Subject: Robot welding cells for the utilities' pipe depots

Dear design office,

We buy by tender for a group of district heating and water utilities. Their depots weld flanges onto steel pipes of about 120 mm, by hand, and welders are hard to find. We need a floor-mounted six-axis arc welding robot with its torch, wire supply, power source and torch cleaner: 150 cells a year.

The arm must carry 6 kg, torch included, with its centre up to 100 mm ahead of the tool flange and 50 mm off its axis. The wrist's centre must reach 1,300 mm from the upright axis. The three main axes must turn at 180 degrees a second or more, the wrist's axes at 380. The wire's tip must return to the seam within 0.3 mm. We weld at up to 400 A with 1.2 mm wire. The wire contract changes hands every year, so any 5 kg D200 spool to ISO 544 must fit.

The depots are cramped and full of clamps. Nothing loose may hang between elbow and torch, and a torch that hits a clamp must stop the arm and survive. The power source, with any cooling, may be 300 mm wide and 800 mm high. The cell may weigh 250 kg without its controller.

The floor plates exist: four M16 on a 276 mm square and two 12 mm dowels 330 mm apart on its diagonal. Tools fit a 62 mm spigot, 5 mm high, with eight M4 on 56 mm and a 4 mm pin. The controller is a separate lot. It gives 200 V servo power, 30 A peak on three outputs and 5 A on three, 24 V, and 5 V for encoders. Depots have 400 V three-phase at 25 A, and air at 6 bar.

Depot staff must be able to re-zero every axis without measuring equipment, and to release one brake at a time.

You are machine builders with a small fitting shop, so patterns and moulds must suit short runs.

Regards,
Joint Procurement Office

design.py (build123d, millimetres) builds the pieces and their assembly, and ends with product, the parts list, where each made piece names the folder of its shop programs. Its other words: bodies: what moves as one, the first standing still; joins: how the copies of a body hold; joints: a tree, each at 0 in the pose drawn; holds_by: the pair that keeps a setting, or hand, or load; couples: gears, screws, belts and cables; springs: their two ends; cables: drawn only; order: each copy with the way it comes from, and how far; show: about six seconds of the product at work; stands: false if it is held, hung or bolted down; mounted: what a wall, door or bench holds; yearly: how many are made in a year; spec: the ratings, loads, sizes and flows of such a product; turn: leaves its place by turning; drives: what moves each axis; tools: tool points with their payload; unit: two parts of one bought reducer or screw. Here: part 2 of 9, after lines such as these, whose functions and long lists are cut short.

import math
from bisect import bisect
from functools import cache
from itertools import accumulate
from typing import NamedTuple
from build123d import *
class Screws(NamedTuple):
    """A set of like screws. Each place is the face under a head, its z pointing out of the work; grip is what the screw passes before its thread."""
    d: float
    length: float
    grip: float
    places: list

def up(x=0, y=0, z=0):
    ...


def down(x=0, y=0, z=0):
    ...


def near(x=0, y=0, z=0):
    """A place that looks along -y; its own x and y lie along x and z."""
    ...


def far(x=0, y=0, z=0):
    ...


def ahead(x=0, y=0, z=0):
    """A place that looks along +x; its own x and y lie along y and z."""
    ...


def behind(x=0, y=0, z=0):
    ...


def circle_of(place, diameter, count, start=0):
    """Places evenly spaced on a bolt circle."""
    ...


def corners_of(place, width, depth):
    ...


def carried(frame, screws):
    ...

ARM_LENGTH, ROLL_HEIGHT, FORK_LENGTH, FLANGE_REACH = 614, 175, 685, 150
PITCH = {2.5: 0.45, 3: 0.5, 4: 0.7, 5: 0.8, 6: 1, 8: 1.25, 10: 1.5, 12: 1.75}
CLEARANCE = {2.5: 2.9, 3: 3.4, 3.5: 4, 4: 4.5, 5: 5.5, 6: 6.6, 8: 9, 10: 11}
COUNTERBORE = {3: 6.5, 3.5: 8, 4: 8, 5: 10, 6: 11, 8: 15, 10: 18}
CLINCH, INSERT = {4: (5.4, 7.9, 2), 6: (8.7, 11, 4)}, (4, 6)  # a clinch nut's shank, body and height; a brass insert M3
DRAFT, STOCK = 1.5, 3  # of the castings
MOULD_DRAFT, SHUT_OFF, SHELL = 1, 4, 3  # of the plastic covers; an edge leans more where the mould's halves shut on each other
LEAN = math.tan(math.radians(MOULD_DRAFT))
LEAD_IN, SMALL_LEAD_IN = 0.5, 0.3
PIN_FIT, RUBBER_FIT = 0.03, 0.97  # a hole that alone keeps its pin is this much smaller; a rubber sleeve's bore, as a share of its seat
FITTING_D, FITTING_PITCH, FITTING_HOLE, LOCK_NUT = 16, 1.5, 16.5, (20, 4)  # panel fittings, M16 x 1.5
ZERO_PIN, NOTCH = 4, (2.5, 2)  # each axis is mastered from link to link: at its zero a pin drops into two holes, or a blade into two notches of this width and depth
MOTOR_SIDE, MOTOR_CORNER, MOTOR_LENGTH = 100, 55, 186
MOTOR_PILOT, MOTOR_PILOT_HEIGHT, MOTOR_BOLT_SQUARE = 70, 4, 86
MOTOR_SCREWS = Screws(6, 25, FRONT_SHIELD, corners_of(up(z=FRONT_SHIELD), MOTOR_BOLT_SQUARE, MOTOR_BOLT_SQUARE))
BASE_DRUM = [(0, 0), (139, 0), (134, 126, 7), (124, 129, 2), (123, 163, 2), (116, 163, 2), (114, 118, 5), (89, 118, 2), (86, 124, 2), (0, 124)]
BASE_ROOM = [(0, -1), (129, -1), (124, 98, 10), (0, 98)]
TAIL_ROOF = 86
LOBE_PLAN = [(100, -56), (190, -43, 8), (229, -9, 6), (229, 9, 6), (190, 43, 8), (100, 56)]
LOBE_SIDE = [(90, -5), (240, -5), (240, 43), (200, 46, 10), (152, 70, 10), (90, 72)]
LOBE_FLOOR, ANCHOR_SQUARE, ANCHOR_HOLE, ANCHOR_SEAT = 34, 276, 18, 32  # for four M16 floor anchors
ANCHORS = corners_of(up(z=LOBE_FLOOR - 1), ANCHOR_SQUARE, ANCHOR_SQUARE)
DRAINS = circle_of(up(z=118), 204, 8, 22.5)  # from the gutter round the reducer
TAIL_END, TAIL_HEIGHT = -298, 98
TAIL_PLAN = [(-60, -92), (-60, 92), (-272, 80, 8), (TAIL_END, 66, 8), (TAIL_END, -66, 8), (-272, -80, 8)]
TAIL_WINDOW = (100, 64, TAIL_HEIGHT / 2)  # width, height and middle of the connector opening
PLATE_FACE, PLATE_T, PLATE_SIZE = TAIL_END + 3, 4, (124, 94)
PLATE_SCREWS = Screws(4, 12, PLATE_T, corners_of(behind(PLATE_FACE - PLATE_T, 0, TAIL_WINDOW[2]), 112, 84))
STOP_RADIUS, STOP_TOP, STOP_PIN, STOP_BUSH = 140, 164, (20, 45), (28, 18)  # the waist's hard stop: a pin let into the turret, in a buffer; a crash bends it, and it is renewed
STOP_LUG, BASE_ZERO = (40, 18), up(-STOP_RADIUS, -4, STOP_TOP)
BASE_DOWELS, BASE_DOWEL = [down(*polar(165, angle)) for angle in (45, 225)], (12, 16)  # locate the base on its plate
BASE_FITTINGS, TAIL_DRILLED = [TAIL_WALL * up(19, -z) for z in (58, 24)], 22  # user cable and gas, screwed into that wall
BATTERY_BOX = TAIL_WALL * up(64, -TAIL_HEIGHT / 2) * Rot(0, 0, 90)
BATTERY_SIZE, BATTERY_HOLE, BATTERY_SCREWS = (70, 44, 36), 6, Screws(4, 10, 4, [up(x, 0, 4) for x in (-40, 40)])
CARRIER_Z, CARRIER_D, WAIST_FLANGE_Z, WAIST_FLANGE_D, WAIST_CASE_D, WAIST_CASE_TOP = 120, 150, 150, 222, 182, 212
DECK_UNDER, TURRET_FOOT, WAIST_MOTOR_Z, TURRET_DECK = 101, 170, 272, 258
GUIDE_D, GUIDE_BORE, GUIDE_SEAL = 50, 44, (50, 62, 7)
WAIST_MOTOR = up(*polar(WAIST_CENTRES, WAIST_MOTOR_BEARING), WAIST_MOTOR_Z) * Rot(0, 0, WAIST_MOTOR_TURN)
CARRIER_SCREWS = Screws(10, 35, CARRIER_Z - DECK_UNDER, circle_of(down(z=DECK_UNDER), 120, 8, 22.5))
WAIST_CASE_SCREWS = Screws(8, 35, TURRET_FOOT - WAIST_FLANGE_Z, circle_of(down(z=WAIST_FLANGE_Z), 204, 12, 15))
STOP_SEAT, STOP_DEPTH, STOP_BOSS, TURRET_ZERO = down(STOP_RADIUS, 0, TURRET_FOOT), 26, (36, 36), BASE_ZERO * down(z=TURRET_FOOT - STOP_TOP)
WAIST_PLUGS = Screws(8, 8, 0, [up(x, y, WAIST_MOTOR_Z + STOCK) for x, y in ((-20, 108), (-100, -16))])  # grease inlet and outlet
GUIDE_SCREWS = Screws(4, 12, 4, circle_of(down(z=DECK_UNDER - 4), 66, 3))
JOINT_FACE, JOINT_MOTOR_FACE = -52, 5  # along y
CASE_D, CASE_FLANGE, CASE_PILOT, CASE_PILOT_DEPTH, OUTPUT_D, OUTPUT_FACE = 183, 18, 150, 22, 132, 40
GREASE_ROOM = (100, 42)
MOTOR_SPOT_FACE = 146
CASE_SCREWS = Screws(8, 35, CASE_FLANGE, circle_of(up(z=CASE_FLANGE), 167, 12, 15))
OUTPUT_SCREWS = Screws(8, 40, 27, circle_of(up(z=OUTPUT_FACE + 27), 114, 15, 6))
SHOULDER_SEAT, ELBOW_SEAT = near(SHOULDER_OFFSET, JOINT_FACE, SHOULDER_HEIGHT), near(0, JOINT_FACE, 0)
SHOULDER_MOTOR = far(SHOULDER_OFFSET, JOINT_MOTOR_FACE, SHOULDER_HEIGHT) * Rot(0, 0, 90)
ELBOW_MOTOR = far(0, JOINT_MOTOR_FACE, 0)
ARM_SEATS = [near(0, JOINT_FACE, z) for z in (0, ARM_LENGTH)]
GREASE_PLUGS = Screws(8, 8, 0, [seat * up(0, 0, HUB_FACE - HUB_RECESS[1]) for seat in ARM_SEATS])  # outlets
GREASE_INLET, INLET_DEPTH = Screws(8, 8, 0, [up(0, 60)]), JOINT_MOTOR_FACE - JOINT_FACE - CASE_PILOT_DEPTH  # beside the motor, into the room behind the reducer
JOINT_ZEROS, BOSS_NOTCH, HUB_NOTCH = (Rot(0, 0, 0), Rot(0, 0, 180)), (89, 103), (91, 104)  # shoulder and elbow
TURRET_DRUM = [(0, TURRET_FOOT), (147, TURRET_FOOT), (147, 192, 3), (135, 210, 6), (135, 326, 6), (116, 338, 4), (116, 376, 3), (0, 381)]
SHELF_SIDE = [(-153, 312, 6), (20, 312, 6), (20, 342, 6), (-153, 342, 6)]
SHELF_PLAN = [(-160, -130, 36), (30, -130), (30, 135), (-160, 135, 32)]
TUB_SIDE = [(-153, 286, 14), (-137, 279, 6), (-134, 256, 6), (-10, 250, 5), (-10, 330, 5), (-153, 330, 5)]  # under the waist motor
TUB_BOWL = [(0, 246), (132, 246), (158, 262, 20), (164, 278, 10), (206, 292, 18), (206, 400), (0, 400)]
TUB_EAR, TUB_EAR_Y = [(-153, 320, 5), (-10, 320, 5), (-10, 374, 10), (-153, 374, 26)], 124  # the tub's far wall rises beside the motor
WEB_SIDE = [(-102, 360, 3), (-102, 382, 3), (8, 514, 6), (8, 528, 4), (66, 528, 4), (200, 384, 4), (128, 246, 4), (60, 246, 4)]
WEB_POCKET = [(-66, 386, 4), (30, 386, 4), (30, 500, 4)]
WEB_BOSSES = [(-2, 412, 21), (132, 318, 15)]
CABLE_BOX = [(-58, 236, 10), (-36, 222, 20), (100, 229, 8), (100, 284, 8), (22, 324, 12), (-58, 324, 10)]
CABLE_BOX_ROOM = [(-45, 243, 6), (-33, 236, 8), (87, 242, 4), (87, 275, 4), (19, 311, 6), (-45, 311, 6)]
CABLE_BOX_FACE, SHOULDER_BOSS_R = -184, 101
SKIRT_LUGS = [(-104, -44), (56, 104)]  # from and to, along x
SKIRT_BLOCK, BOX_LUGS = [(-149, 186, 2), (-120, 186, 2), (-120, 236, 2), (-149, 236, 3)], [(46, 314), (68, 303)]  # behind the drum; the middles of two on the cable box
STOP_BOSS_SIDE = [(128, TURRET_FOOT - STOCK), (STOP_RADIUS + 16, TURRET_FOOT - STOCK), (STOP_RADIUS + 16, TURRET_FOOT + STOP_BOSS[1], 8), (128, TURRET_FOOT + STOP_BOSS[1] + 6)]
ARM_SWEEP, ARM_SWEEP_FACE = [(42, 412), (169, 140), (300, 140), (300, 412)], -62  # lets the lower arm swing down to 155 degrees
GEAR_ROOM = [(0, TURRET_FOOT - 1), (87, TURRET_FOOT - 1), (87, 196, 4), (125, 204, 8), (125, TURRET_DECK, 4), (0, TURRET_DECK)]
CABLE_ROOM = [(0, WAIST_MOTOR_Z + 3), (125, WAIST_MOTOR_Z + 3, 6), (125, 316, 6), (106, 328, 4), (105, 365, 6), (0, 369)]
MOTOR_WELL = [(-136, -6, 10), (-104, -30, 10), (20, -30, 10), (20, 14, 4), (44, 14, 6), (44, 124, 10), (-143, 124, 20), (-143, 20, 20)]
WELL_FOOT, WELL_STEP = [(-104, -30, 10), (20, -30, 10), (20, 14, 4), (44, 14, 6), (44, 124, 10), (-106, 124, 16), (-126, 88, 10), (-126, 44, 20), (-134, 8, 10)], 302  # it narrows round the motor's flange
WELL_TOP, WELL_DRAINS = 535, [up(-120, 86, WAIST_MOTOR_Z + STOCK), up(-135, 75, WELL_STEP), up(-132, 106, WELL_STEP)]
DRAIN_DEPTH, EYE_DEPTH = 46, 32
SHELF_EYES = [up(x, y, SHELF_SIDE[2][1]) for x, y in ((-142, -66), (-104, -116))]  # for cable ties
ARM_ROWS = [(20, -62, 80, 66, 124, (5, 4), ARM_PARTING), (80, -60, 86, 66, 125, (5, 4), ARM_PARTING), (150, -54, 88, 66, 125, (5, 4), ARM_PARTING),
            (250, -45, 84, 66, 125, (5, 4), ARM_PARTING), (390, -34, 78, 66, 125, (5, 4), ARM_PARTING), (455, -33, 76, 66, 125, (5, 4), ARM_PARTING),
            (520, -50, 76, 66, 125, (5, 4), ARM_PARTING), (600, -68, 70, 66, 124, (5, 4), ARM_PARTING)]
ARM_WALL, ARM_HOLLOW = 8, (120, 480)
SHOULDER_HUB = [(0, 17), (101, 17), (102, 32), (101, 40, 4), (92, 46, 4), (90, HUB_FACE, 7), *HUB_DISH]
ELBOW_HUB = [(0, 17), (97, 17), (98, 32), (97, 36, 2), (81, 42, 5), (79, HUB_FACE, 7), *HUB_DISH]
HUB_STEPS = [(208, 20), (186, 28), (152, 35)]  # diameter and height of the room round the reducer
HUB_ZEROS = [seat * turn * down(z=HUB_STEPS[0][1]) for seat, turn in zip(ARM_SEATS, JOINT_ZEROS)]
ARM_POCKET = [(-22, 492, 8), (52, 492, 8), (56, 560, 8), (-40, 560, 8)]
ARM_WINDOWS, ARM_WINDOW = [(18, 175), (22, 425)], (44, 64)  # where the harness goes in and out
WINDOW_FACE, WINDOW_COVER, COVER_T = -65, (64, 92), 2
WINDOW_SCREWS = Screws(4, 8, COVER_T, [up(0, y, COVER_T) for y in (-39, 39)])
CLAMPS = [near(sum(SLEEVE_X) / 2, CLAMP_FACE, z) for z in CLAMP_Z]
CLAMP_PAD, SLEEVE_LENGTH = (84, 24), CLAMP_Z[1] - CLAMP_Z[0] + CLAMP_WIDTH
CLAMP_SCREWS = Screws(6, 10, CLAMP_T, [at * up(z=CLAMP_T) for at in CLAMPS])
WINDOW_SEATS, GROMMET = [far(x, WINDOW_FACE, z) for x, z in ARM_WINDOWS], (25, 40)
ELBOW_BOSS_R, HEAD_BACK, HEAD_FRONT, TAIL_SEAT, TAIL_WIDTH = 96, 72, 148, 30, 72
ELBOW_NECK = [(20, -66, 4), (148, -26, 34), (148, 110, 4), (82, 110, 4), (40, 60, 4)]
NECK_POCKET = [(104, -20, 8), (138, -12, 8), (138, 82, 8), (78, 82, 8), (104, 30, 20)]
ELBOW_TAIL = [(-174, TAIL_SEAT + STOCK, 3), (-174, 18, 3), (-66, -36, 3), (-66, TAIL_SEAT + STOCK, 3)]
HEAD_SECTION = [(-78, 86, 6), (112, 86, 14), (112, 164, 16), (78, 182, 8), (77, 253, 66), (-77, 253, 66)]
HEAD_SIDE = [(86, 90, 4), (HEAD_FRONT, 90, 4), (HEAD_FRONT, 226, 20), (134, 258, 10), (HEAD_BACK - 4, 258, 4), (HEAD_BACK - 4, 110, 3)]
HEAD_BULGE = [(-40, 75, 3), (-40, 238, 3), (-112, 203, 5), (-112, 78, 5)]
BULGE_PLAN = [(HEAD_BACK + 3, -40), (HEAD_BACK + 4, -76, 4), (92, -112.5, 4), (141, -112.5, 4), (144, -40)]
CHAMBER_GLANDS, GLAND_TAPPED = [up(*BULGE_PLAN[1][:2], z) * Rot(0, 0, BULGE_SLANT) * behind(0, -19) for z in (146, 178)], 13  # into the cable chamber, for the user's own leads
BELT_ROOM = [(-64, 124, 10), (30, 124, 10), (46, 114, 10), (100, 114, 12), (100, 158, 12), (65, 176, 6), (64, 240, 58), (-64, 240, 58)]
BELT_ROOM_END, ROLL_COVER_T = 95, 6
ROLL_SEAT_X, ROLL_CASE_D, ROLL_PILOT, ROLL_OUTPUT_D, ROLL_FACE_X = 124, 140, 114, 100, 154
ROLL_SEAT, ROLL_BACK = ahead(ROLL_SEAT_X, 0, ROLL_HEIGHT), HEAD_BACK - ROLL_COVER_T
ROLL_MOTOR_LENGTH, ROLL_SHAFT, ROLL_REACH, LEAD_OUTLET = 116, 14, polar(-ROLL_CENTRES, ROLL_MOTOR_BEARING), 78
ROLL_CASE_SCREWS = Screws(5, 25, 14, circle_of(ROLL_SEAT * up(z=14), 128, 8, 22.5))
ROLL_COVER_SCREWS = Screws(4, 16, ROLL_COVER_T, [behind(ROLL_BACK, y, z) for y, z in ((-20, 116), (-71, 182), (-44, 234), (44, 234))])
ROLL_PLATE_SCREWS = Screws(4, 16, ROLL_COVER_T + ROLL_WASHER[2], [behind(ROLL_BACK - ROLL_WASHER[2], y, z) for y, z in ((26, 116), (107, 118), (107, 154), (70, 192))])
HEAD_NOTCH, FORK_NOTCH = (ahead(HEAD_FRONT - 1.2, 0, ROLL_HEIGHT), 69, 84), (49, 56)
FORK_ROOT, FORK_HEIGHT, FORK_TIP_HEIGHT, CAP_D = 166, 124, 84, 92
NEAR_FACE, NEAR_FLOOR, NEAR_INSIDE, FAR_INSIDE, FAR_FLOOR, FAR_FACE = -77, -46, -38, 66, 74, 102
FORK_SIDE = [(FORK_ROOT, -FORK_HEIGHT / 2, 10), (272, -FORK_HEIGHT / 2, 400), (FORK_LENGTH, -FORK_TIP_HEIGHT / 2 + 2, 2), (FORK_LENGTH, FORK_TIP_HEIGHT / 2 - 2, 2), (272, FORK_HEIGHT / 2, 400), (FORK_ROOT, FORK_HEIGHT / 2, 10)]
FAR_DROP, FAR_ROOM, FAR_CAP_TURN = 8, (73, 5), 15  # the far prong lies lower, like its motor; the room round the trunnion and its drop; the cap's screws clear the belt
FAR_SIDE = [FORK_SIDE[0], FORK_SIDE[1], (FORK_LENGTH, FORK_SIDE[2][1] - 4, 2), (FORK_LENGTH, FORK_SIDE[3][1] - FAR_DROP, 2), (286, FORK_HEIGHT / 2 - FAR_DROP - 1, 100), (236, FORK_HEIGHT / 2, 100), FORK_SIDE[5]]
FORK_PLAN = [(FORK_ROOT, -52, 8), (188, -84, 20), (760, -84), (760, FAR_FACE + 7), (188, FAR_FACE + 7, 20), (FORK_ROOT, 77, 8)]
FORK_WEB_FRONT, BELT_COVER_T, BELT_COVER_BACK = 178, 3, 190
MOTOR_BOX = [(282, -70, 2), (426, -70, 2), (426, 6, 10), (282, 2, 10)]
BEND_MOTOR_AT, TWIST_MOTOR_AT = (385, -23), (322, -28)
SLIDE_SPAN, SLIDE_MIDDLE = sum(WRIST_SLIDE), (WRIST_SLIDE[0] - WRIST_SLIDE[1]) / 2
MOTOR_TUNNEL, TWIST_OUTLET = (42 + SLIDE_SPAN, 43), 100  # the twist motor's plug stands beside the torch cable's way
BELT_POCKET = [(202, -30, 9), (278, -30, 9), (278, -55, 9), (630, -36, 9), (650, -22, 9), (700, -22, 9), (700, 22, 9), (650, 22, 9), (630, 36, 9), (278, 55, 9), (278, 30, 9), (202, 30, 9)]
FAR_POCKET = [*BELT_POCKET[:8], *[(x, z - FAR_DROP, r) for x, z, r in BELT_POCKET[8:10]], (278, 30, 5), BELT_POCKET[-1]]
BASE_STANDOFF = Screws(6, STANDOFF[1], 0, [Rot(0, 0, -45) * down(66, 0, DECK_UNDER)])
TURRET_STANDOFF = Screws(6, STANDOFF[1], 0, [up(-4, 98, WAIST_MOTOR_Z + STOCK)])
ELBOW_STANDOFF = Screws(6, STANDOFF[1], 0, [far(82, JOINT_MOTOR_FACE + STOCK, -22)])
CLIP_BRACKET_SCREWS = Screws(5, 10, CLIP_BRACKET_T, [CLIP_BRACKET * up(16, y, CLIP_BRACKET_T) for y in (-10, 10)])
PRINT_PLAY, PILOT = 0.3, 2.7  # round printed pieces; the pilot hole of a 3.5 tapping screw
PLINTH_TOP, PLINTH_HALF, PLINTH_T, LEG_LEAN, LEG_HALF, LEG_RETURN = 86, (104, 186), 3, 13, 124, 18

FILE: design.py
PANEL_T, TRAY_HALF, TRAY_RIM = 2, (88, 156), 22
RIM_SCREW_Z = 8
RUBBER_MOUNT, FOOT_PLATE, FOOT_LIP = (20, 16), (192, 54, 6, 0, -149), (100, 12)
COOLER_Z, POWER_Z, ROOF_Z, BOX_Z, BOX_TOP = PLINTH_TOP + PANEL_T + RUBBER_MOUNT[1], 290, 572, 590, 680
TRAYS = [up(z=z) * Rot(0, turn, 0) for z, turn in ((COOLER_Z, 0), (POWER_Z, 180), (POWER_Z, 0), (ROOF_Z, 180))]
TRAY_CORNERS, BAYS, BAY_X, TRAY_PORT = corners_of(up(), 140, 276), [(-115, -45), (-20, 40), (65, 115)], 60, (0, 138, 20)
PORT_GROMMET = (16, TRAY_PORT[2])
TRAY_EARTH, TOOTHED_WASHER = up(-34, 134) * Rot(0, 0, -90), (4.3, 8, 0.5)  # the inverter's tray is earthed by a stud, and each panel through its screws' washers
MOUNT_STUDS = Screws(6, 10, PANEL_T, [up(z=PLINTH_TOP + PANEL_T) * at for at in TRAY_CORNERS])
FOOT_PLATES, FOOT_PLATE_SCREWS = [Rot(0, 0, turn) for turn in (0, 180)], Screws(6, 10, PANEL_T, corners_of(up(z=PLINTH_TOP + PANEL_T), 168, 332))
FOOT_SCREWS = Screws(6, 8, PANEL_T, [TRAYS[0] * at * up(z=PANEL_T) for at in TRAY_CORNERS])
STACK_SCREWS = Screws(6, 12, 2 * PANEL_T, [TRAYS[2] * at * up(z=PANEL_T) for at in TRAY_CORNERS])
RIM_Z = [(tray * up(z=RIM_SCREW_Z)).position.Z for tray in TRAYS]
SIDE_Y, END_X, SIDE_X = (-135, 0, 135), (-52, -25, 25, 52), TRAY_HALF[0] + PANEL_T
COOLER_HOLES, POWER_HOLES = [[(y, RIM_Z[k]) for y in SIDE_Y] + [(y, RIM_Z[k + 1]) for y in SIDE_Y[::2]] for k in (0, 2)]
PANEL_SCREWS = Screws(4, 8, PANEL_T + TOOTHED_WASHER[2], [face(side * (SIDE_X + TOOTHED_WASHER[2]), y, z) for face, side in ((ahead, 1), (behind, -1)) for y, z in COOLER_HOLES + POWER_HOLES])
VENT_AT, VENT_SIZE, VENT_OPENING, VENT_T, VENT_SLANT = (48, 192), (178, 126), (150, 108), 4, 7  # its top and its louvres rise to the rear; the sizes hold at its front
VENTS = [ahead(SIDE_X, *VENT_AT), behind(-SIDE_X, *VENT_AT)]
VENT_SLOPE = math.tan(math.radians(VENT_SLANT))
VENT_SCREWS = [Screws(4, 8, VENT_T, [up(side * x, y, VENT_T) for x, y in ((-82, -54), (-82, 51), (82, -54), (82, 51 + 164 * VENT_SLOPE))]) for side in (1, -1)]
REAR_Y = TRAY_HALF[1] + PANEL_T
REAR_SCREWS = Screws(4, 8, PANEL_T + TOOTHED_WASHER[2], [far(x, REAR_Y + TOOTHED_WASHER[2], z) for x in END_X[::3] for z in RIM_Z])
WELDER_FITTINGS = [far(x, REAR_Y, z) for x, z in ((50, 345), (-4, 522), (68, 160), (-68, 160))]  # feeder's control, robot controller, coolant out and back
POWER_FITTINGS = [far(x, REAR_Y, z) for x, z in ((0, 345), (-62, 345), (-50, 525))]  # weld plus, weld minus, mains
SWITCH, SWITCH_SIZE, SWITCH_KNOB, WELDER_EARTH = far(48, TRAY_HALF[1], 525), (54, 44, 60), 30, near(-72, REAR_Y, 490) * Rot(0, 0, 180)
SWITCH_SCREWS = Screws(4, 8, PANEL_T, [up(x, 0, PANEL_T) for x in (-22, 22)])
# Two fans draw air in at the front louvres and press it through the inverter's heat sink; a bulkhead keeps it from turning back, and it leaves past the transformer by the rear grille.
# A third draws air in at the cooler's side vents, through the radiator and its shroud, and blows it out at the rear
FAN_SIZE, FAN_BORE, FAN_HOLES, FIN_PITCH, FIN_GAP = (92, 38), 88, 82.5, 6, 4.5
BULKHEAD_Y, INVERTER_HEIGHT, INVERTER_PLUG = BAYS[0][0] - 4, 230, (40, 8, 514)  # the plug's width, height and middle
FANS = [*[near(0, BULKHEAD_Y - PANEL_T, z) for z in (368, 461)], near(0, TRAY_HALF[1], 190)]
FAN_GRIP = FAN_SIZE[1] + PANEL_T
SINK_SCREWS = Screws(4, 50, FAN_GRIP, [at for fan in FANS[:2] for at in corners_of(fan * up(z=FAN_SIZE[1]), FAN_HOLES, FAN_HOLES)])
REAR_GRILLE, GRILLE_SLOT, GRILLE_PITCH = (128, 12, 434), 8, 11  # width, rows and middle
RADIATOR_HEIGHT, RADIATOR_BACK, SHROUD_DEPTH, RADIATOR_INLET = 150, 122, 18, far(WELDER_FITTINGS[3].position.X, 80, WELDER_FITTINGS[3].position.Z)
FLOW_SWITCH, FLOW_SWITCH_SIZE = WELDER_FITTINGS[3] * down(z=-PANEL_T), (26, 44, 10)  # on the return coupling's shank: diameter, length and hose nipple
FAN_SCREWS = SINK_SCREWS._replace(places=corners_of(FANS[2] * down(z=-PANEL_T), FAN_HOLES, FAN_HOLES))
MASK_FRONT, MASK_CORNER, MASK_BROW, LOUVRES, LOUVRE_Z, LOUVRE_PITCH = -188, (64, -168), (556, -166), 15, 321, 13.5
MASK_SEAM, MASK_STEP, ROOF_BEVEL, HOOD_BAND = 60, (53, 58, 9), 16, (50, 1)  # the joint between the masks steps down at both sides: from, to and how far
KEY_BOSS, KEY_BOSS_HEIGHT = near(-56, MASK_FRONT, 236), 8  # its key runs the pump, to fill the hoses
PRIMING_KEY = KEY_BOSS * up(z=KEY_BOSS_HEIGHT)
MASK_SCREWS = [Screws(4, 8, SHELL, [near(x, -TRAY_HALF[1] - SHELL, z) for xs, z in ((END_X, RIM_Z[k]), (upper, RIM_Z[k + 1])) for x in xs]) for k, upper in ((0, END_X[1:3]), (2, END_X[::3]))]
HANDLE_Z, HANDLE_SEAT, HANDLE_BAR, FINGER_ROOM = (528, 549), -166, 14, 36
HANDLE_FRONT = MASK_FRONT - FINGER_ROOM - HANDLE_BAR
HANDLE_X, HANDLE_BOSS, HANDLE_WELL, HANDLE_WASHER = 75, 24, (13, -180), (6.4, 12, 1.6)  # the well's diameter and floor
# The handle stands on two steel sleeves, which pass through the mask to an angle under the top tray
HANDLE_BRACKET_T, HANDLE_BRACKET_Y, HANDLE_BRACKET_HALF, HANDLE_SLEEVE_D = 4, -150, 85, 18
HANDLE_SCREWS = Screws(6, 40, HANDLE_BRACKET_Y - HANDLE_WELL[1] + HANDLE_WASHER[2], [near(x, HANDLE_WELL[1] - HANDLE_WASHER[2], sum(HANDLE_Z) / 2) for x in (-HANDLE_X, HANDLE_X)])
HANDLE_SEATS, HANDLE_TIES_AT = [near(x, HANDLE_SEAT, sum(HANDLE_Z) / 2) for x in (-HANDLE_X, HANDLE_X)], [(x, -132) for x in (-42, 42)]
HANDLE_TIES = Screws(6, 16, PANEL_T + HANDLE_BRACKET_T, [up(x, y, ROOF_Z) for x, y in HANDLE_TIES_AT])
FILLER_TOP, FILLER_FOOT, FILLER_HOLE, FILLER_REACH = 272, 172, 22, 38
FILLER, FILLER_SLEEVE = up(0, MASK_FRONT, FILLER_TOP) * Rot(MOULD_DRAFT, 0, 0) * up(0, -14), (18, 26, 4, 12)  # the sleeve's bore, its collar and that collar's height, and its length
LEVEL_SLOT = (18.5, 216), (23.5, 256), 3.5  # its ends are the least and the most coolant; its width
# The tank's nose stands in the mask's bulge, under the filler and behind the level slots
TANK, TANK_SIZE, TANK_WALL, TANK_RADIUS, TANK_PLAY = up(0, sum(BAYS[0]) / 2, COOLER_Z + PANEL_T), (100, 84, 159), 3, 6, 0.5
TANK_NOSE, TANK_NOSE_WIDTH = [(0, 66), (-134, 98), (-139, TANK_SIZE[2]), (0, TANK_SIZE[2])], 36
TANK_PORTS, TANK_PORT_D = [far(x, TANK_SIZE[1] / 2, z) for x, z in ((14, 46), (-14, 137))], 10  # to the pump, and from the radiator
CHEEK_FLANGE, TANK_SCREWS = 18, Screws(4, 8, PANEL_T, [up(x, y, PANEL_T) for x in (-BAY_X, BAY_X) for y in BAYS[0]])
ROOF_SCREWS = Screws(4, 25, BOX_Z + PANEL_T - ROOF_Z, [up(x, y, BOX_Z + PANEL_T) for x in (-BAY_X, BAY_X) for y in (BAYS[0][0], BAYS[2][1])])
BOX_HALF, HOOD_RIM, HOOD_LEAN, HOOD_NOSE, HOOD_FACET = (88, 164), BOX_Z + 4, 4, 10, (6, 21)  # its sides and its front lean in by these angles; the facets beside the front widen upward
HOOD_SLOPE = math.tan(math.radians(HOOD_LEAN))
BOX_SCREWS = Screws(4, 8, SHELL, [face(side * BOX_HALF[0], y, HOOD_RIM) * Rot(-HOOD_LEAN, 0, 0) * up(0, 9) for face, side in ((ahead, 1), (behind, -1)) for y in (-116, 0, 112)])
MODULE_SCREWS = [Screws(4, 10, 4, [up(x, y, 4) for x in (-BAY_X, BAY_X) for y in bay]) for bay in BAYS]
INTERFACE = up(z=BOX_Z + PANEL_T)

# ---------------------------------------------------------------- Spool stand
STAND = Pos(-1127, -812) * Rot(0, 0, -42)
STAND_FOOT, STAND_FOOT_T, STAND_POST, STAND_T, MAST_T, STAND_HEIGHT, STAND_TOP = (106, 142, 8, -16, 25), 5, 50, 3, 5, 440, 597
POST_AXIS = up(-STAND_POST / 2, STAND_POST / 2)
MAST_SCREWS = Screws(6, STAND_T + MAST_T, STAND_T, [behind(-STAND_T, STAND_POST / 2, z) for z in (394, 422)])
MAST_ACCESS, MAST_ACCESS_D = [at * up(z=STAND_POST - STAND_T) for at in MAST_SCREWS.places], 11
SPOOL, SPOOL_SIZE = ahead(MAST_T, 48, 475), (200, 55, 50.5)  # D200 to ISO 544: diameter, greatest width and least bore
SPINDLE_FOOT, SPOOL_Z, DRUM_R, DRUM_Z = SHELL, 13, 108, (5, 45, 89)  # the cover's back, seam and face; it clears the standard's largest spool (203), hanging on its widest bore (53)
SPOUT, SPOUT_TOP = [(3 - DRUM_R, 0), (-94, 120), (-10, 120), (0, 0)], DRUM_R + 2
DRUM_SCREWS = Screws(3, 8, SHELL, circle_of(up(z=DRUM_Z[1] + 3), 2 * DRUM_R + 8, 3, 65))
# A spring, set by a lock nut, presses a cup with a felt ring on the spool. The cup slides in the spindle and a pin keeps it from turning, so it brakes spools from 52 to 55 wide alike
SPINDLE_D, SPINDLE_END, SPINDLE_BORE, SPINDLE_FLOOR = 50, 63, 28.3, 27
FELT, FELT_SQUEEZE = (48.5, 66, 4), 0.2  # its bore is stretched over the cup's spigot
CUP_FACE, CUP_D, CUP_BORE, CUP_FLOOR, CUP_T = SPOOL_Z + SPOOL_SIZE[1] + FELT[2] - FELT_SQUEEZE, 28, 22, 42, 4
BRAKE_SPRING, BRAKE_WASHER, BRAKE_PIN, BRAKE_PIN_SEAT = (1.2, 14, 18, 29), (8.4, 16, 1.6), (4, 24), up(19.5, 0, SPINDLE_END)  # the spring's wire, diameter, fitted and free length
SPINDLE_SCREW = Screws(8, 80, MAST_T + SPINDLE_FOOT, [down(z=-MAST_T)])  # holds the spindle, and is the brake's stud
CONDUIT_BUSH = (16.2, 19, 26, 2)  # keeps the live socket off the mast: bore, shank, collar and its thickness
CONDUIT_SEAT = up(MAST_T + 25, -20, STAND_TOP)
CONDUIT_SOCKET, CONDUIT_SHANK = CONDUIT_SEAT * up(z=CONDUIT_BUSH[3]), 15

# ---------------------------------------------------------------- Torch cleaner; its front looks along -y
CLEANER = Pos(157, -1035) * Rot(0, 0, -60)
CLEANER_FOOT, CLEANER_FOOT_T, POST, POST_WALL, POST_TOP, BRACE_T = 140, 6, 40, 2, 402, 4
TOWER_HALF, TOWER_Y, TOWER_TOP, TOWER_T, NOZZLE_Y = 34, (-60, 18), 592, 8, -100
TOWER_FACE = TOWER_Y[0] - TOWER_T
TOWER_PLATES = [up(z=POST_TOP), up(z=TOWER_TOP - TOWER_T)]
FACE_SCREWS = Screws(4, 16, TOWER_T, [near(x, TOWER_FACE, TOWER_T / 2) for x in (-27, 27)])
JACKET_SCREWS = Screws(4, 10, PANEL_T, [face(side * (TOWER_HALF + PANEL_T), y, TOWER_T / 2) for face, side in ((ahead, 1), (behind, -1)) for y in (-36, 6)])
YOKE_Z, YOKE_T, YOKE_FRONT = 555, 14, -128
YOKE_SUNK, YOKE_PEEP = 7, near(0, YOKE_FRONT, YOKE_Z + YOKE_T / 2)
YOKE_SCREWS = Screws(5, 60, TOWER_FACE - YOKE_FRONT - YOKE_SUNK, [YOKE_PEEP * up(x, 0, -YOKE_SUNK) for x in (-25, 25)])
CLAMP_CYLINDER, CLAMP_BORE, CLAMP_ROD, CLAMP_STROKE = near(0, TOWER_Y[0], YOKE_Z + YOKE_T / 2), 25, 12, 10
CLAMP_GAP, NOZZLE_R = 8, 9.5  # the rod meets the nozzle before its stroke ends
CYLINDER_SCREWS = Screws(5, 40, 32.5, [down(x, x, -32.5) for x in (-14, 14)])
LIFT, LIFT_STROKE = near(0, TOWER_FACE, 453), 45
LIFT_SCREWS = Screws(4, 12, TOWER_T, [down(0, y, -TOWER_T) for y in (-36, 36)])
AIR_MOTOR, AIR_MOTOR_SIZE = up(0, NOZZLE_Y, 434), (28, 88)  # z = 0 on its shoulder
REAMER_THREAD, AIR_MOTOR_NOSE = (10, 1, 16, 30), (20, 1, 0, 9)  # diameter, pitch, from, to
HOOD_Z, HOOD_HALF, HOOD_FRONT = (466, 518, 552), 31, -133
# Inside the hood a chute slopes down round the reamer and ends in an apron, which shields the lift; the spatter drops between apron and front wall into the tray
CHUTE_TOP, CHUTE_EDGE, APRON_Y, APRON_FOOT, CHUTE_COLLAR = 526, 496, -118, 450, (17, 21, 516)
TRAY_SIZE, TRAY_TOP, TRAY_WALL = (68, 62, 50), 454, 2
HOOD_SCREWS = Screws(3.5, 16, TOWER_T, [far(x, TOWER_Y[0], z) for x in (-24, 24) for z in (476, 506)])
CHIP_SCREWS = Screws(3, 8, TRAY_WALL, [near(x, APRON_Y - TRAY_WALL, TRAY_TOP + 5) for x in (-22, 22)])
SPRAYER, SPRAYER_SIZE, VALVES, VALVES_SIZE = far(0, TOWER_Y[1] + PANEL_T, 518), (68, 100, 62), far(0, TOWER_Y[1] + PANEL_T, 430), (72, 56, 36)
CUTTER, CUTTER_SIZE, JAW, JAW_GAP = behind(-TOWER_HALF - PANEL_T, -12, 500), (52, 76, 26), (14, 5, 52), 8  # a jaw's width, thickness and reach
UNIT_SCREWS = Screws(4, 8, PANEL_T, [down(x, 0, -PANEL_T) for x in (-20, 20)])
HOLDER, HOLDER_SIDE, BOTTLE = up(14, POST / 2 + 26, 198), 52, (42, 124)
HOLDER_SCREWS = Screws(3.5, 9.5, PANEL_T, [far(4, POST / 2 + PANEL_T, z) for z in (256, 274)])
HOSE_SLOT = near(0, -POST / 2, 350), (14, 50)

# ================================================================ Ways of drawing
def outline(points, inset=0.0):
    """The face inside corners (x, y) or (x, y, radius), with every side moved inward by inset."""
    spots = [Vector(p[0], p[1]) for p in points]
    sense = math.copysign(1, sum(a.cross(b).Z for a, b in zip(spots, spots[1:] + spots[:1])))
    runs = []
    for k, here in enumerate(spots):
        coming, going = (here - spots[k - 1]).normalized(), (spots[(k + 1) % len(spots)] - here).normalized()
        turn = math.atan2(coming.cross(going).Z, coming.dot(going))
        middle = Vector(-(coming + going).Y, (coming + going).X).normalized()
        here += middle * (sense * inset / math.cos(turn / 2))
        radius = max(points[k][2] - inset * math.copysign(1, turn * sense), 0.5) if len(points[k]) > 2 else 0
        back = radius * math.tan(abs(turn) / 2)
        runs.append((here - coming * back, here + middle * math.copysign(radius / math.cos(turn / 2) - radius, turn), here + going * back))
    edges = []
    for (start, crest, end), following in zip(runs, runs[1:] + runs[:1]):
        if (end - start).length > 1e-6:
            edges.append(Edge.make_three_point_arc(start, crest, end))
        if (following[0] - end).length > 1e-6:
            edges.append(Edge.make_line(end, following[0]))
    face = Face(Wire(edges))
    return face if face.normal_at().Z > 0 else -face


def oblong(width, height, radius=0, x=0, y=0):
    return [(x + i * width / 2, y + j * height / 2, *([radius] if radius else [])) for i, j in ((-1, -1), (1, -1), (1, 1), (-1, 1))]


def octagon(across, diagonal, radius):
    """A square with its corners cut off at diagonal from the middle."""
    flat, short = across / 2, diagonal * math.sqrt(2) - across / 2
    return [(*p, radius) for p in ((flat, -short), (flat, short), (short, flat), (-short, flat), (-flat, short), (-flat, -short), (-short, -flat), (short, -flat))]


def prism(points, place, depth, draft=0, edge=0):
    """An outline on place, drawn along its z (backward if depth is negative), with draft and a rounded far edge."""
    least = edge + abs(depth) * math.tan(math.radians(max(draft, 0))) + 0.5 if edge or draft else 0
    points = [(*p[:2], max(p[2], least)) if len(p) > 2 else p for p in points]
    if draft:
        lean = abs(depth) * math.tan(math.radians(draft))
        solid = Solid.make_loft([outline(points).outer_wire(), Pos(0, 0, depth) * outline(points, lean).outer_wire()], ruled=True)
    else:
        solid = Solid.extrude(outline(points), (0, 0, depth))
    if edge:
        solid = solid.fillet(edge, solid.faces().sort_by(Axis.Z)[-1 if depth > 0 else 0].edges())
    return place * solid


def drafted(points, place, depth, inset=0):
    """A moulded wall's outside, or with inset its inside."""
    return place * Solid.make_loft([(Pos(0, 0, z) * outline(points, inset + abs(z) * LEAN)).outer_wire() for z in (0, depth)], ruled=True)


def rounded(solid, radius, rim):
    """A moulding's form with its creases rounded, but for those on the plane of its rim."""
    faces, creases = solid.faces(), []
    for edge in solid.edges():
        middle = edge @ 0.5
        a, b = [face.normal_at(middle) for face in faces if edge in face.edges()]
        if a.get_angle(b) > 40 and abs(rim.to_local_coords(middle).Z) > 0.1:
            creases.append(edge)
    return solid.fillet(radius, creases)


def turned(profile, place=Location()):
    """A profile of (radius, z) corners revolved about the z of place."""
    return place * Solid.revolve(Plane.XZ * outline(profile), 360, Axis.Z)


def ring(bore, outside, z0, z1, place=Location()):
    return turned([(bore / 2, z0), (outside / 2, z0), (outside / 2, z1), (bore / 2, z1)], place)


def block(x0, x1, y0, y1, z0, z1):
    return Solid.make_box(x1 - x0, y1 - y0, z1 - z0, Plane((x0, y0, z0)))


def cut(*shapes):
    add(shapes, mode=Mode.SUBTRACT)


def holes(places, d, depth, lead_in=0, above=0):
    """Flat-bottomed holes that go depth below each place and start above it."""
    mouth = [(d / 2, -lead_in), (d / 2 + lead_in, 0), *([(d / 2 + lead_in, above)] if above else [])] if lead_in else [(d / 2, above)]
    with Locations(*places):
        cut(turned([(0, -depth), (d / 2, -depth), *mouth, (0, above)]))


def drilled_holes(places, d, depth):
    """Blind holes with a drill's point, whose tip is that deep."""
    with Locations(*places):
        cut(turned([(0, 0), (d / 2, 0), (d / 2, 0.3 * d - depth), (0, -depth)]))


def reamed_holes(places, d, depth):
    """Blind holes for pins, each with the end of its drilled hole."""
    holes(places, d, depth)
    drilled_holes(places, d - 0.2, depth + 0.6 + 0.3 * d)


def notch(face, start, end):
    """A zero notch along the x of a machined face."""
    width, depth = NOTCH
    return prism(oblong(end - start + width, width, width / 2, (start + end) / 2), face, -depth)


def clearance_holes(screws, sunk=0):
    """The holes that the screws pass, with counterbores of that depth."""
    holes(screws.places, CLEARANCE[screws.d], screws.grip + 0.01)
    if sunk:
        holes(screws.places, COUNTERBORE[screws.d], 0, above=sunk)


def thread_depth(screws):
    return math.ceil(screws.length - screws.grip + 1.5 * PITCH[screws.d])


def tapped_holes(screws, above=0):
    """The threads that the screws go into, drilled three pitches deeper than they are tapped."""
    d, pitch, depth = screws.d, PITCH[screws.d], thread_depth(screws)
    core, drilled = (d - pitch) / 2, depth + 3 * pitch
    with Locations(*thread_starts(screws)):
        cut(turned([(0, above), (d / 2, above), (d / 2, -depth), (core, -depth), (core, -drilled), (0, -drilled - 0.6 * core)]))


def threaded_holes(screws, depth=None):
    """Threads right through a wall, or in a bought unit."""
    holes(thread_starts(screws), screws.d, depth or thread_depth(screws))


def thread_starts(screws):
    return [at * up(z=-screws.grip) for at in screws.places]


def clinch_holes(screws, sheet):
    holes(thread_starts(screws), CLINCH[screws.d][0], sheet + 0.01, above=0.01)


def nut_seats(screws, sheet):
    """Where the clinch nuts stand: on the far side of the sheet."""
    return [at * down(z=-sheet) for at in thread_starts(screws)]


def groove_walls(o_ring_size):
    return o_ring_size[0] - 0.6, o_ring_size[0] + 5


def o_ring_groove(size, z0, z1):
    return ring(*groove_walls(size), z0, z1)


def threads(screws, depth=None):
    """The listing of those threads in a bought unit."""
    ends = [[list((at * Pos(0, 0, -screws.grip - z)).position) for z in (0, depth or thread_depth(screws))] for at in screws.places]
    return [{"male": False, "d": screws.d, "pitch": PITCH[screws.d], "from": a, "to": b} for a, b in ends]


def thread(male, d, pitch, z0, z1):
    return {"male": male, "d": d, "pitch": pitch, "from": [0, 0, z0], "to": [0, 0, z1]}


def gear_outline(module, teeth, backlash):
    """Involute teeth of 20 degrees, one centred on +x."""
    pitch, pressure = module * teeth / 2, math.radians(20)
    base, root, tip = pitch * math.cos(pressure), pitch - 1.25 * module, pitch + module
    involute = lambda r: math.tan(a := math.acos(min(base / r, 1))) - a
    half = lambda r: math.degrees((math.pi * module / 2 - backlash) / 2 / pitch + involute(pitch) - involute(r))
    low, step, edges = max(base, root), 360 / teeth, []
    for k in range(teeth):
        spot = lambda r, side, ahead_by=0: polar(r, (k + ahead_by) * step + side * half(r))
        for side in (-1, 1):
            edges.append(Edge.make_three_point_arc(spot(low, side), spot((low + tip) / 2, side), spot(tip, side)))
            if low > root:
                edges.append(Edge.make_line(spot(root, side), spot(low, side)))
        edges += [Edge.make_line(spot(tip, -1), spot(tip, 1)), Edge.make_line(spot(root, 1), spot(root, -1, 1))]
    face = Face(Wire(edges))
    return face if face.normal_at().Z > 0 else -face


def cut_teeth(module, teeth, backlash, z0, z1):
    gaps = Face(Wire.make_circle(module * (teeth / 2 + 2)), [gear_outline(module, teeth, backlash).outer_wire()])
    cut(Solid.extrude(Pos(0, 0, z0) * gaps, (0, 0, z1 - z0)))


def arm_section(x, y0, y1, z0, z1, n, mid, slope):
    """The outline across X at x: y0 to y1 wide at height mid, z0 to z1 high. n (above, below): 2 an ellipse, 6 nearly square. Both halves lean in from mid by slope."""
    y, half, edges = (y0 + y1) / 2, (y1 - y0) / 2, []
    for high, power in zip((z1 - mid, z0 - mid), n):
        lean = min(slope * abs(high), 0.6 * half)
        turns = [k * math.pi / 400 for k in range(401)]
        rise = [abs(math.sin(t)) ** (2 / power) if 0 < k < 400 else 0 for k, t in enumerate(turns)]
        fine = [Vector(x, y + (half - lean * r) * math.copysign(abs(math.cos(t)) ** (2 / power), math.cos(t)), mid + high * r) for t, r in zip(turns, rise)]
        run = [0, *accumulate((b - a).length for a, b in zip(fine, fine[1:]))]
        spots = [(bisect(run, s := run[-1] * k / 12) - 1, s) for k in range(1, 12)]
        points = [fine[0], *(fine[i] + (fine[i + 1] - fine[i]) * ((s - run[i]) / (run[i + 1] - run[i])) for i, s in spots), fine[-1]]
        ways = [Vector(0, -lean, way * high).normalized() * (run[-1] / 12) for way in (1, -1)]
        edges.append(Edge.make_spline(points, ways, parameters=list(range(13)), scale=False))
    return Wire(edges)


def even(rows, count=16):
    """Rows at even steps, on curves that pass through the given ones and never overshoot them."""
    flat = [(*r[:5], *(r[5] if isinstance(r[5], tuple) else (r[5], r[5])), r[6]) for r in rows]
    steps = [b[0] - a[0] for a, b in zip(flat, flat[1:])]
    rates = [[(v - u) / h for u, v in zip(a, b)] for a, b, h in zip(flat, flat[1:], steps)]
    slopes = [rates[0], *([2 * p * q / (p + q) if p * q > 0 else 0 for p, q in zip(a, b)] for a, b in zip(rates, rates[1:])), rates[-1]]
    out = []
    for i in range(count):
        s, k = i * sum(steps) / (count - 1), 0
        while k < len(steps) - 1 and s > steps[k]:
            s, k = s - steps[k], k + 1
        t, h = s / steps[k], steps[k]
        r = [(1 + 2 * t) * (1 - t) ** 2 * a + t * (1 - t) ** 2 * h * p + t * t * (3 - 2 * t) * b + t * t * (t - 1) * h * q for a, b, p, q in zip(flat[k], flat[k + 1], slopes[k], slopes[k + 1])]
        out.append((*r[:5], (r[5], r[6]), r[7]))
    return out


def lofted(rows, wall=0, at=Plane.XY):
    """A smooth, drafted solid along X through rows (x, y0, y1, z0, z1, n, mid); with wall, the room inside it."""
    rows = [(x, y0 + wall, y1 - wall, z0 + wall, z1 - wall, n, mid) for x, y0, y1, z0, z1, n, mid in even(rows)]
    return Solid.make_loft([at * arm_section(*row, math.tan(math.radians(DRAFT))) for row in rows])


def folded(points, t, place, width):
    """A strip of sheet, bent at a radius of its thickness. The points run along one of its faces, with the metal on their left."""
    spots = [Vector(*p) for p in points]
    ways, face, back = [(b - a).normalized() for a, b in zip(spots, spots[1:])], [], []
    for k, here in enumerate(spots):
        coming, going = ways[max(k - 1, 0)], ways[min(k, len(ways) - 1)]
        turn, inside = coming.cross(going).Z, here + Vector(-(coming + going).Y, (coming + going).X) * (t / (1 + coming.dot(going)))
        face.append((here.X, here.Y, *([2 * t if turn > 0 else t] if turn else [])))
        back.append((inside.X, inside.Y, *([t if turn > 0 else 2 * t] if turn else [])))
    return prism(face + back[::-1], place * up(z=-width / 2), width)


def channel(half, height, t, place, width):
    """A folded U with its web on the x of place."""
    return folded([(-half, height), (-half, 0), (half, 0), (half, height)], t, place, width)


def faceted(*sections):
    """A solid with straight edges between outlines, each (place, corners)."""
    return Solid.make_loft([place * outline(corners).outer_wire() for place, corners in sections], ruled=True)


def bevelled(x0, x1, y0, y1, low, high):
    """An oblong with its lower and its upper corners cut off."""
    return [(x0 + low, y0), (x1 - low, y0), (x1, y0 + low), (x1, y1 - high), (x1 - high, y1), (x0 + high, y1), (x0, y1 - high), (x0, y0 + low)]


def bosses(screws, d, depth):
    """Printed bosses under screws."""
    add([ring(0, d, -screws.grip - depth, -screws.grip, at) for at in screws.places])


def pilot_holes(screws):
    holes(thread_starts(screws), PILOT, screws.length - screws.grip + 1, above=PRINT_PLAY + 0.1)

# ================================================================ Cast links. Each has a body as it leaves the sand, with stock on the faces that are machined.
@cache
def base_body():
    with BuildPart() as scoop:
        add(prism([(152, 90), (160, LOBE_FLOOR, 14), (260, LOBE_FLOOR), (260, 90)], near(y=50), 100))
        add(prism([(-34, 90), (-29, LOBE_FLOOR, 7), (29, LOBE_FLOOR, 7), (34, 90)], ahead(140), 130), mode=Mode.INTERSECT)
    with BuildPart() as lobe:
        add(prism(LOBE_PLAN, up(), 80, DRAFT))
        add(prism(LOBE_SIDE, near(y=70), 140), mode=Mode.INTERSECT)
        fillet([e for e in lobe.edges() if e.bounding_box().min.Z > 30 and e.center().X > 110 and (e.center().Y < -9 or e.center().Y > 9 or e.center().X > 220)], 3)
        cut(scoop.part)
    with BuildPart() as body:
        add(turned(BASE_DRUM))
        with PolarLocations(0, 4, 45):
            add(lobe.part)
        add(prism(TAIL_PLAN, up(), TAIL_HEIGHT, DRAFT, 3))
        add(prism(oblong(STOP_LUG[0], STOP_LUG[1] + 3, 5, -STOP_RADIUS + 4), up(z=90), STOP_TOP - 90, DRAFT, 2))  # stop lug
        extrude(body.faces().sort_by(Axis.Z)[0], STOCK)
    return body.part


@cache
def base_room():
    width, height, middle = TAIL_WINDOW
    with BuildPart() as room:
        add(turned([(r, z - STOCK * (z < 0), *rest) for r, z, *rest in BASE_ROOM]))
        add(prism([(-60, -76, 8), (-60, 76, 8), (TAIL_END + 18, 62, 8), (TAIL_END + 18, -62, 8)], up(z=-STOCK - 1), TAIL_ROOF + STOCK + 1, DRAFT, 6))
        add(prism(oblong(width, height, 8), behind(TAIL_END + 30, 0, middle), 31))
    return room.part


def make_base():
    with BuildPart() as base:
        add(base_body())
        cut(base_room())
        split(bisect_by=Plane.XY)
        holes([up(z=CARRIER_Z + 4)], CARRIER_D, 4, LEAD_IN)
        holes([up(z=CARRIER_Z)], GUIDE_D, 30)
        holes([down(z=DECK_UNDER)], GUIDE_D, 2, 1)
        reamed_holes([BASE_ZERO], ZERO_PIN, 10)
        reamed_holes(BASE_DOWELS, *BASE_DOWEL)
        holes([down(z=DECK_UNDER)], CARRIER_D, 0, above=6)
        clearance_holes(CARRIER_SCREWS)
        tapped_holes(GUIDE_SCREWS)
        holes(DRAINS, CLEARANCE[6], 24)
        holes(ANCHORS, ANCHOR_HOLE, LOBE_FLOOR)
        holes(ANCHORS, ANCHOR_SEAT, 0, above=20)
        cut(block(TAIL_END - 5, PLATE_FACE, -80, 80, -1, 110))
        tapped_holes(PLATE_SCREWS)
        tapped_holes(carried(BATTERY_BOX, BATTERY_SCREWS))
        holes([BATTERY_BOX], BATTERY_HOLE, TAIL_DRILLED)
        holes(BASE_FITTINGS, FITTING_D, TAIL_DRILLED)
        tapped_holes(BASE_STANDOFF)
    return base.part


def joint_seat(seat, motor, zero):
    """The bores and threads for a shoulder or elbow reducer and its motor."""
    holes([seat], CASE_PILOT, CASE_PILOT_DEPTH + 2, LEAD_IN)
    holes([seat], *GREASE_ROOM)
    holes([motor], MOTOR_PILOT, 20, LEAD_IN)
    tapped_holes(carried(seat, CASE_SCREWS))
    tapped_holes(carried(motor, MOTOR_SCREWS))
    threaded_holes(carried(motor, GREASE_INLET))
    holes(carried(motor, GREASE_INLET).places, GREASE_INLET.d - PITCH[GREASE_INLET.d], INLET_DEPTH)
    cut(notch(seat * zero, *BOSS_NOTCH))


def joint_boss(radius, seat):
    """The round boss of a shoulder or elbow, drafted both ways from the middle plane, with stock on both faces."""
    depth = -JOINT_FACE
    return turned([(0, -depth - JOINT_MOTOR_FACE - STOCK), (radius - 1, -depth - JOINT_MOTOR_FACE - STOCK), (radius + 0.5, -depth), (radius - 1, STOCK), (0, STOCK)], seat)


def joint_hollow(seat):
    return turned([(0, STOCK + 1), (CASE_PILOT / 2 - STOCK, STOCK + 1), (CASE_PILOT / 2 - STOCK - 1, 1 - CASE_PILOT_DEPTH, 4), (GREASE_ROOM[0] / 2 - STOCK, 1 - CASE_PILOT_DEPTH, 3),
                   (GREASE_ROOM[0] / 2 - STOCK - 1, STOCK - GREASE_ROOM[1], 4), (0, STOCK - GREASE_ROOM[1])], seat)


def joint_faces(radius, seat, motor, above=STOCK + 1):
    holes([seat], 2 * radius + 4, 0, above=STOCK + 1)
    holes([motor], MOTOR_SPOT_FACE, 0, above=above)


def tub_ear():
    """Its outline, drawn out from the turret's middle."""
    return prism(TUB_EAR, near(), -140, 1) & prism(SHELF_PLAN, up(z=240), 160)


@cache
def turret_body():
    with BuildPart() as rim:
        add(prism(SHELF_SIDE, near(), 140, 1))
        add(prism(SHELF_SIDE, near(), -140, 1))
        add([prism(TUB_SIDE, near(), -140, 1), tub_ear() & block(-160, 0, TUB_EAR_Y, 140, 240, 400)])
        add(prism(SHELF_PLAN, up(z=240), 160), mode=Mode.INTERSECT)
        add(turned(TUB_BOWL), mode=Mode.INTERSECT)
    with BuildPart() as lugs:
        add([prism([(x0, 180, 2), (x1, 180, 2), (x1, 214, 2), (x0, 214, 2)], near(), 150, 1) for x0, x1 in SKIRT_LUGS])
        add(ring(0, 292, 170, 220), mode=Mode.INTERSECT)
    with BuildPart() as body:
        add(turned([(r, z - STOCK * (z == TURRET_FOOT), *rest) for r, z, *rest in TURRET_DRUM]))
        add(rim.part)
        add(prism(WEB_SIDE, near(), -JOINT_FACE - 3, DRAFT, 2))
        cut(prism(WEB_POCKET, near(y=JOINT_FACE), -7, 20))
        add([turned([(0, -12), (r + 1, -12), (r, 1, 2), (r / 2, 1), (r / 2 - 1, -1), (0, -1)], near(x, JOINT_FACE, z)) for x, z, r in WEB_BOSSES])
        add(joint_boss(SHOULDER_BOSS_R, SHOULDER_SEAT))
        cut(joint_hollow(SHOULDER_SEAT))
        add(prism(CABLE_BOX, near(), -CABLE_BOX_FACE, 1, 6))
        add(lugs.part)
        add([prism(SKIRT_BLOCK, near(), -32, DRAFT, 2), *[prism(oblong(13, 26, 4, x, z), near(), 146, 1) for x, z in BOX_LUGS]])
        add([prism(STOP_BOSS_SIDE, near(), depth, DRAFT) for depth in (STOP_BOSS[0] / 2, -STOP_BOSS[0] / 2)])
        cut(prism(ARM_SWEEP, near(y=ARM_SWEEP_FACE), 130, -1), turned([(0, STOCK), (SHOULDER_BOSS_R + 3, STOCK), (SHOULDER_BOSS_R + 6, 130), (0, 130)], SHOULDER_SEAT))
    return body.part


@cache
def gear_room():
    return turned([(r, z - 12 * (z < TURRET_FOOT), *rest) for r, z, *rest in GEAR_ROOM])


@cache
def cable_room():
    with BuildPart() as room:
        add(turned(CABLE_ROOM))
        add([prism(MOTOR_WELL, up(z=WELL_STEP), WELL_TOP - WELL_STEP), prism(WELL_FOOT, up(z=WAIST_MOTOR_Z + STOCK), WELL_STEP - WAIST_MOTOR_Z)])
        with BuildPart(mode=Mode.PRIVATE) as box:
            add(prism(CABLE_BOX_ROOM, near(y=-70), -CABLE_BOX_FACE - 81))
            cut(ring(0, 270, 200, WAIST_MOTOR_Z + 10))
        add(box.part)
        cut(prism([(x - 12, z - 6) for x, z in ARM_SWEEP], near(y=JOINT_FACE + 10), 140))
    return room.part


def waist_motor_pad():
    return prism(oblong(MOTOR_SIDE + 4, MOTOR_SIDE + 4, 11), WAIST_MOTOR, STOCK + 1)


def make_turret():
    with BuildPart() as turret:
        add(turret_body())
        cut(gear_room(), cable_room())
        split(bisect_by=Plane.XY.offset(TURRET_FOOT))
        holes([down(z=TURRET_FOOT)], WAIST_CASE_D, 36, LEAD_IN)
        tapped_holes(WAIST_CASE_SCREWS)
        holes([STOP_SEAT], STOP_PIN[0] - PIN_FIT, STOP_DEPTH)
        holes([TURRET_ZERO], ZERO_PIN, 40)
        threaded_holes(WAIST_PLUGS, 18)
        cut(waist_motor_pad())
        holes(WELL_DRAINS, CLEARANCE[6], DRAIN_DEPTH, above=1)
        holes(SHELF_EYES, CLEARANCE[6], EYE_DEPTH, above=1)
        holes([WAIST_MOTOR], MOTOR_PILOT, 15)
        threaded_holes(carried(WAIST_MOTOR, MOTOR_SCREWS), 16.5)
        holes([up(z=WAIST_MOTOR_Z + STOCK)], GUIDE_SEAL[1], 20)
        joint_faces(SHOULDER_BOSS_R, SHOULDER_SEAT, SHOULDER_MOTOR)
        joint_seat(SHOULDER_SEAT, SHOULDER_MOTOR, JOINT_ZEROS[0])
        tapped_holes(CLIP_BRACKET_SCREWS)
        tapped_holes(TURRET_STANDOFF)
    return turret.part


ALONG_ARM = Plane((0, 0, 0), (0, 0, 1), (0, -1, 0))  # the rows' x runs up the arm, their z outward


def arm_rows(rows):
    return [(x, -front, -back, *rest) for x, back, front, *rest in rows]


def hub_hollow(seat):
    return turned([(0, 5), (90, 5), (88, 25, 3), (64, 25, 3), (62, OUTPUT_FACE - STOCK, 3), (42, OUTPUT_FACE - STOCK, 3), (38, 62, 8), (0, 62)], seat)


@cache
def arm_body():
    with BuildPart() as body:
        add(lofted(arm_rows(ARM_ROWS), at=ALONG_ARM))
        cut(prism(ARM_POCKET, near(y=-128), -9, 25))
        add([turned(hub, seat) for hub, seat in zip((SHOULDER_HUB, ELBOW_HUB), ARM_SEATS)])
        add([prism(oblong(*WINDOW_COVER, 10), seat * up(z=-9), 9 + STOCK, DRAFT) for seat in WINDOW_SEATS])
        add([prism(oblong(*CLAMP_PAD, 6), at * up(z=-10), 12, 6) for at in CLAMPS])
    return body.part


@cache
def arm_room():
    with BuildPart() as room:
        add(lofted(arm_rows(ARM_ROWS), ARM_WALL, ALONG_ARM))
        add(block(-100, 100, -130, 0, *ARM_HOLLOW), mode=Mode.INTERSECT)
        add([prism(oblong(*ARM_WINDOW, 10), seat * up(z=-22), 22 + STOCK + 1) for seat in WINDOW_SEATS])
    return room.part


def make_lower_arm():
    with BuildPart() as arm:
        add(arm_body())
        cut(arm_room(), *map(hub_hollow, ARM_SEATS))
        for seat in ARM_SEATS:
            for diameter, height in HUB_STEPS:
                holes([seat * down(z=height)], diameter, 0, above=30)
            holes([seat * down(z=HUB_STEPS[-1][1])], OUTPUT_D, OUTPUT_FACE - HUB_STEPS[-1][1], LEAD_IN)
            clearance_holes(carried(seat, OUTPUT_SCREWS), 12)
        threaded_holes(GREASE_PLUGS, 14)
        cut(*[notch(face, *HUB_NOTCH) for face in HUB_ZEROS])
        for seat in WINDOW_SEATS:
            cut(prism(oblong(80, 110), seat, 5))
            threaded_holes(carried(seat, WINDOW_SCREWS), 14)
        cut(*[prism(oblong(110, 40), at, 5) for at in CLAMPS])
        tapped_holes(CLAMP_SCREWS._replace(places=CLAMP_SCREWS.places[:1]))
        threaded_holes(CLAMP_SCREWS._replace(places=CLAMP_SCREWS.places[1:]), 13)
    return arm.part


@cache
def elbow_body():
    with BuildPart() as bulge:
        add(prism(HEAD_BULGE, ahead(HEAD_BACK), HEAD_FRONT - HEAD_BACK))
        add(prism(BULGE_PLAN, up(z=60), 200), mode=Mode.INTERSECT)
    with BuildPart() as head:
        add([prism(HEAD_SIDE, near(), depth, 1) for depth in (85, -115)])
        add(prism(HEAD_SECTION, ahead(HEAD_BACK - 10), 100), mode=Mode.INTERSECT)
    with BuildPart() as body:
        add([head.part, bulge.part])
        add(prism(ELBOW_NECK, near(), -JOINT_FACE - 3, DRAFT, 2.5))
        add([prism(ELBOW_TAIL, near(), depth, DRAFT) for depth in (TAIL_WIDTH / 2, -TAIL_WIDTH / 2)])
        add(joint_boss(ELBOW_BOSS_R, ELBOW_SEAT))
        cut(joint_hollow(ELBOW_SEAT))
    return body.part


def neck_pocket():
    return prism(NECK_POCKET, near(), 38, 3)


@cache
def elbow_room():
    with BuildPart() as room:
        add(prism(BELT_ROOM, ahead(HEAD_BACK - 6), BELT_ROOM_END - HEAD_BACK + 6, 0, 4))
        add(ring(0, ROLL_PILOT - 2 * STOCK, -40, 26, ROLL_SEAT))
        add(prism([(84, -58, 3), (84, -74, 6), (98, -104, 6), (134, -104, 6), (134, -82, 6), (102, -76, 6), (93, -58, 3)], up(z=128), 66))  # cable chamber
    return room.part


BRACKET_SCREWS = Screws(6, 12, 3, [up(x, y, TAIL_SEAT + 3) for x in (-146, -114) for y in (-22, 22)])
TAIL_FACE = prism(oblong(92, 110, 0, -146), up(z=TAIL_SEAT), 5)


def cover_face():
    return block(HEAD_BACK - 6, HEAD_BACK, -100, 130, 100, 270)


def make_elbow_housing():
    with BuildPart() as housing:
        add(elbow_body())
        cut(elbow_room(), neck_pocket())
        joint_faces(ELBOW_BOSS_R, ELBOW_SEAT, ELBOW_MOTOR, TAIL_WIDTH / 2)
        joint_seat(ELBOW_SEAT, ELBOW_MOTOR, JOINT_ZEROS[1])
        cut(cover_face(), TAIL_FACE)
        holes([ROLL_SEAT], ROLL_CASE_D + 1, 0, above=30)
        holes([ROLL_SEAT], ROLL_PILOT, 31, LEAD_IN)
        tapped_holes(ROLL_CASE_SCREWS)
        tapped_holes(ROLL_COVER_SCREWS)
        tapped_holes(ROLL_PLATE_SCREWS)
        cut(notch(*HEAD_NOTCH))
        tapped_holes(BRACKET_SCREWS)
        tapped_holes(ELBOW_STANDOFF)
        holes(CHAMBER_GLANDS, FITTING_D, GLAND_TAPPED)
    return housing.part


def fork_side(side, drop, depth):
    crest = CAP_D / 2 + 1.4
    return [prism(side, near(), depth, 1), turned([(0, 0), (crest, 0), (crest - abs(depth) * math.tan(math.radians(1)), depth), (0, depth)], near(FORK_LENGTH, 0, -drop))]


@cache
def fork_body():
    with BuildPart() as body:
        add([*fork_side(FORK_SIDE, 0, STOCK - NEAR_FACE), *fork_side(FAR_SIDE, FAR_DROP, -STOCK - FAR_FACE)])
        add(prism(FORK_PLAN, up(z=-80), 160), mode=Mode.INTERSECT)
        add(ring(0, ROLL_OUTPUT_D + 8, ROLL_FACE_X - 4 - STOCK, FORK_ROOT + 6, ahead()))
        for x, z in (BEND_MOTOR_AT, TWIST_MOTOR_AT):
            cut(*[prism(oblong(*MOTOR_TUNNEL, 4), near(x + SLIDE_MIDDLE, 0, z), depth, -1) for depth in (110, -110)])
        rough = [[(x + STOCK * (x < 300), z - math.copysign(STOCK, z), r) for x, z, r in pocket] for pocket in (BELT_POCKET, FAR_POCKET)]
        cut(prism(rough[0], near(y=NEAR_FACE - STOCK), NEAR_FACE - NEAR_FLOOR, DRAFT), prism(rough[1], near(y=FAR_FACE + STOCK), FAR_FACE - FAR_FLOOR, DRAFT))
    return body.part


@cache
def fork_gap():
    with BuildPart() as gap:
        add(prism([(FORK_WEB_FRONT, NEAR_INSIDE, 6), (780, NEAR_INSIDE), (780, FAR_INSIDE), (FORK_WEB_FRONT, FAR_INSIDE, 6)], up(z=-90), 180))
        cut(prism(MOTOR_BOX, near(y=80), 160))
    return gap.part


WRIST_PLUGS = [up(x, y, z + 20) * Rot(0, 0, -90) for (x, z), y in ((BEND_MOTOR_AT, NEAR_FLOOR + LEAD_OUTLET), (TWIST_MOTOR_AT, FAR_FLOOR - TWIST_OUTLET))]
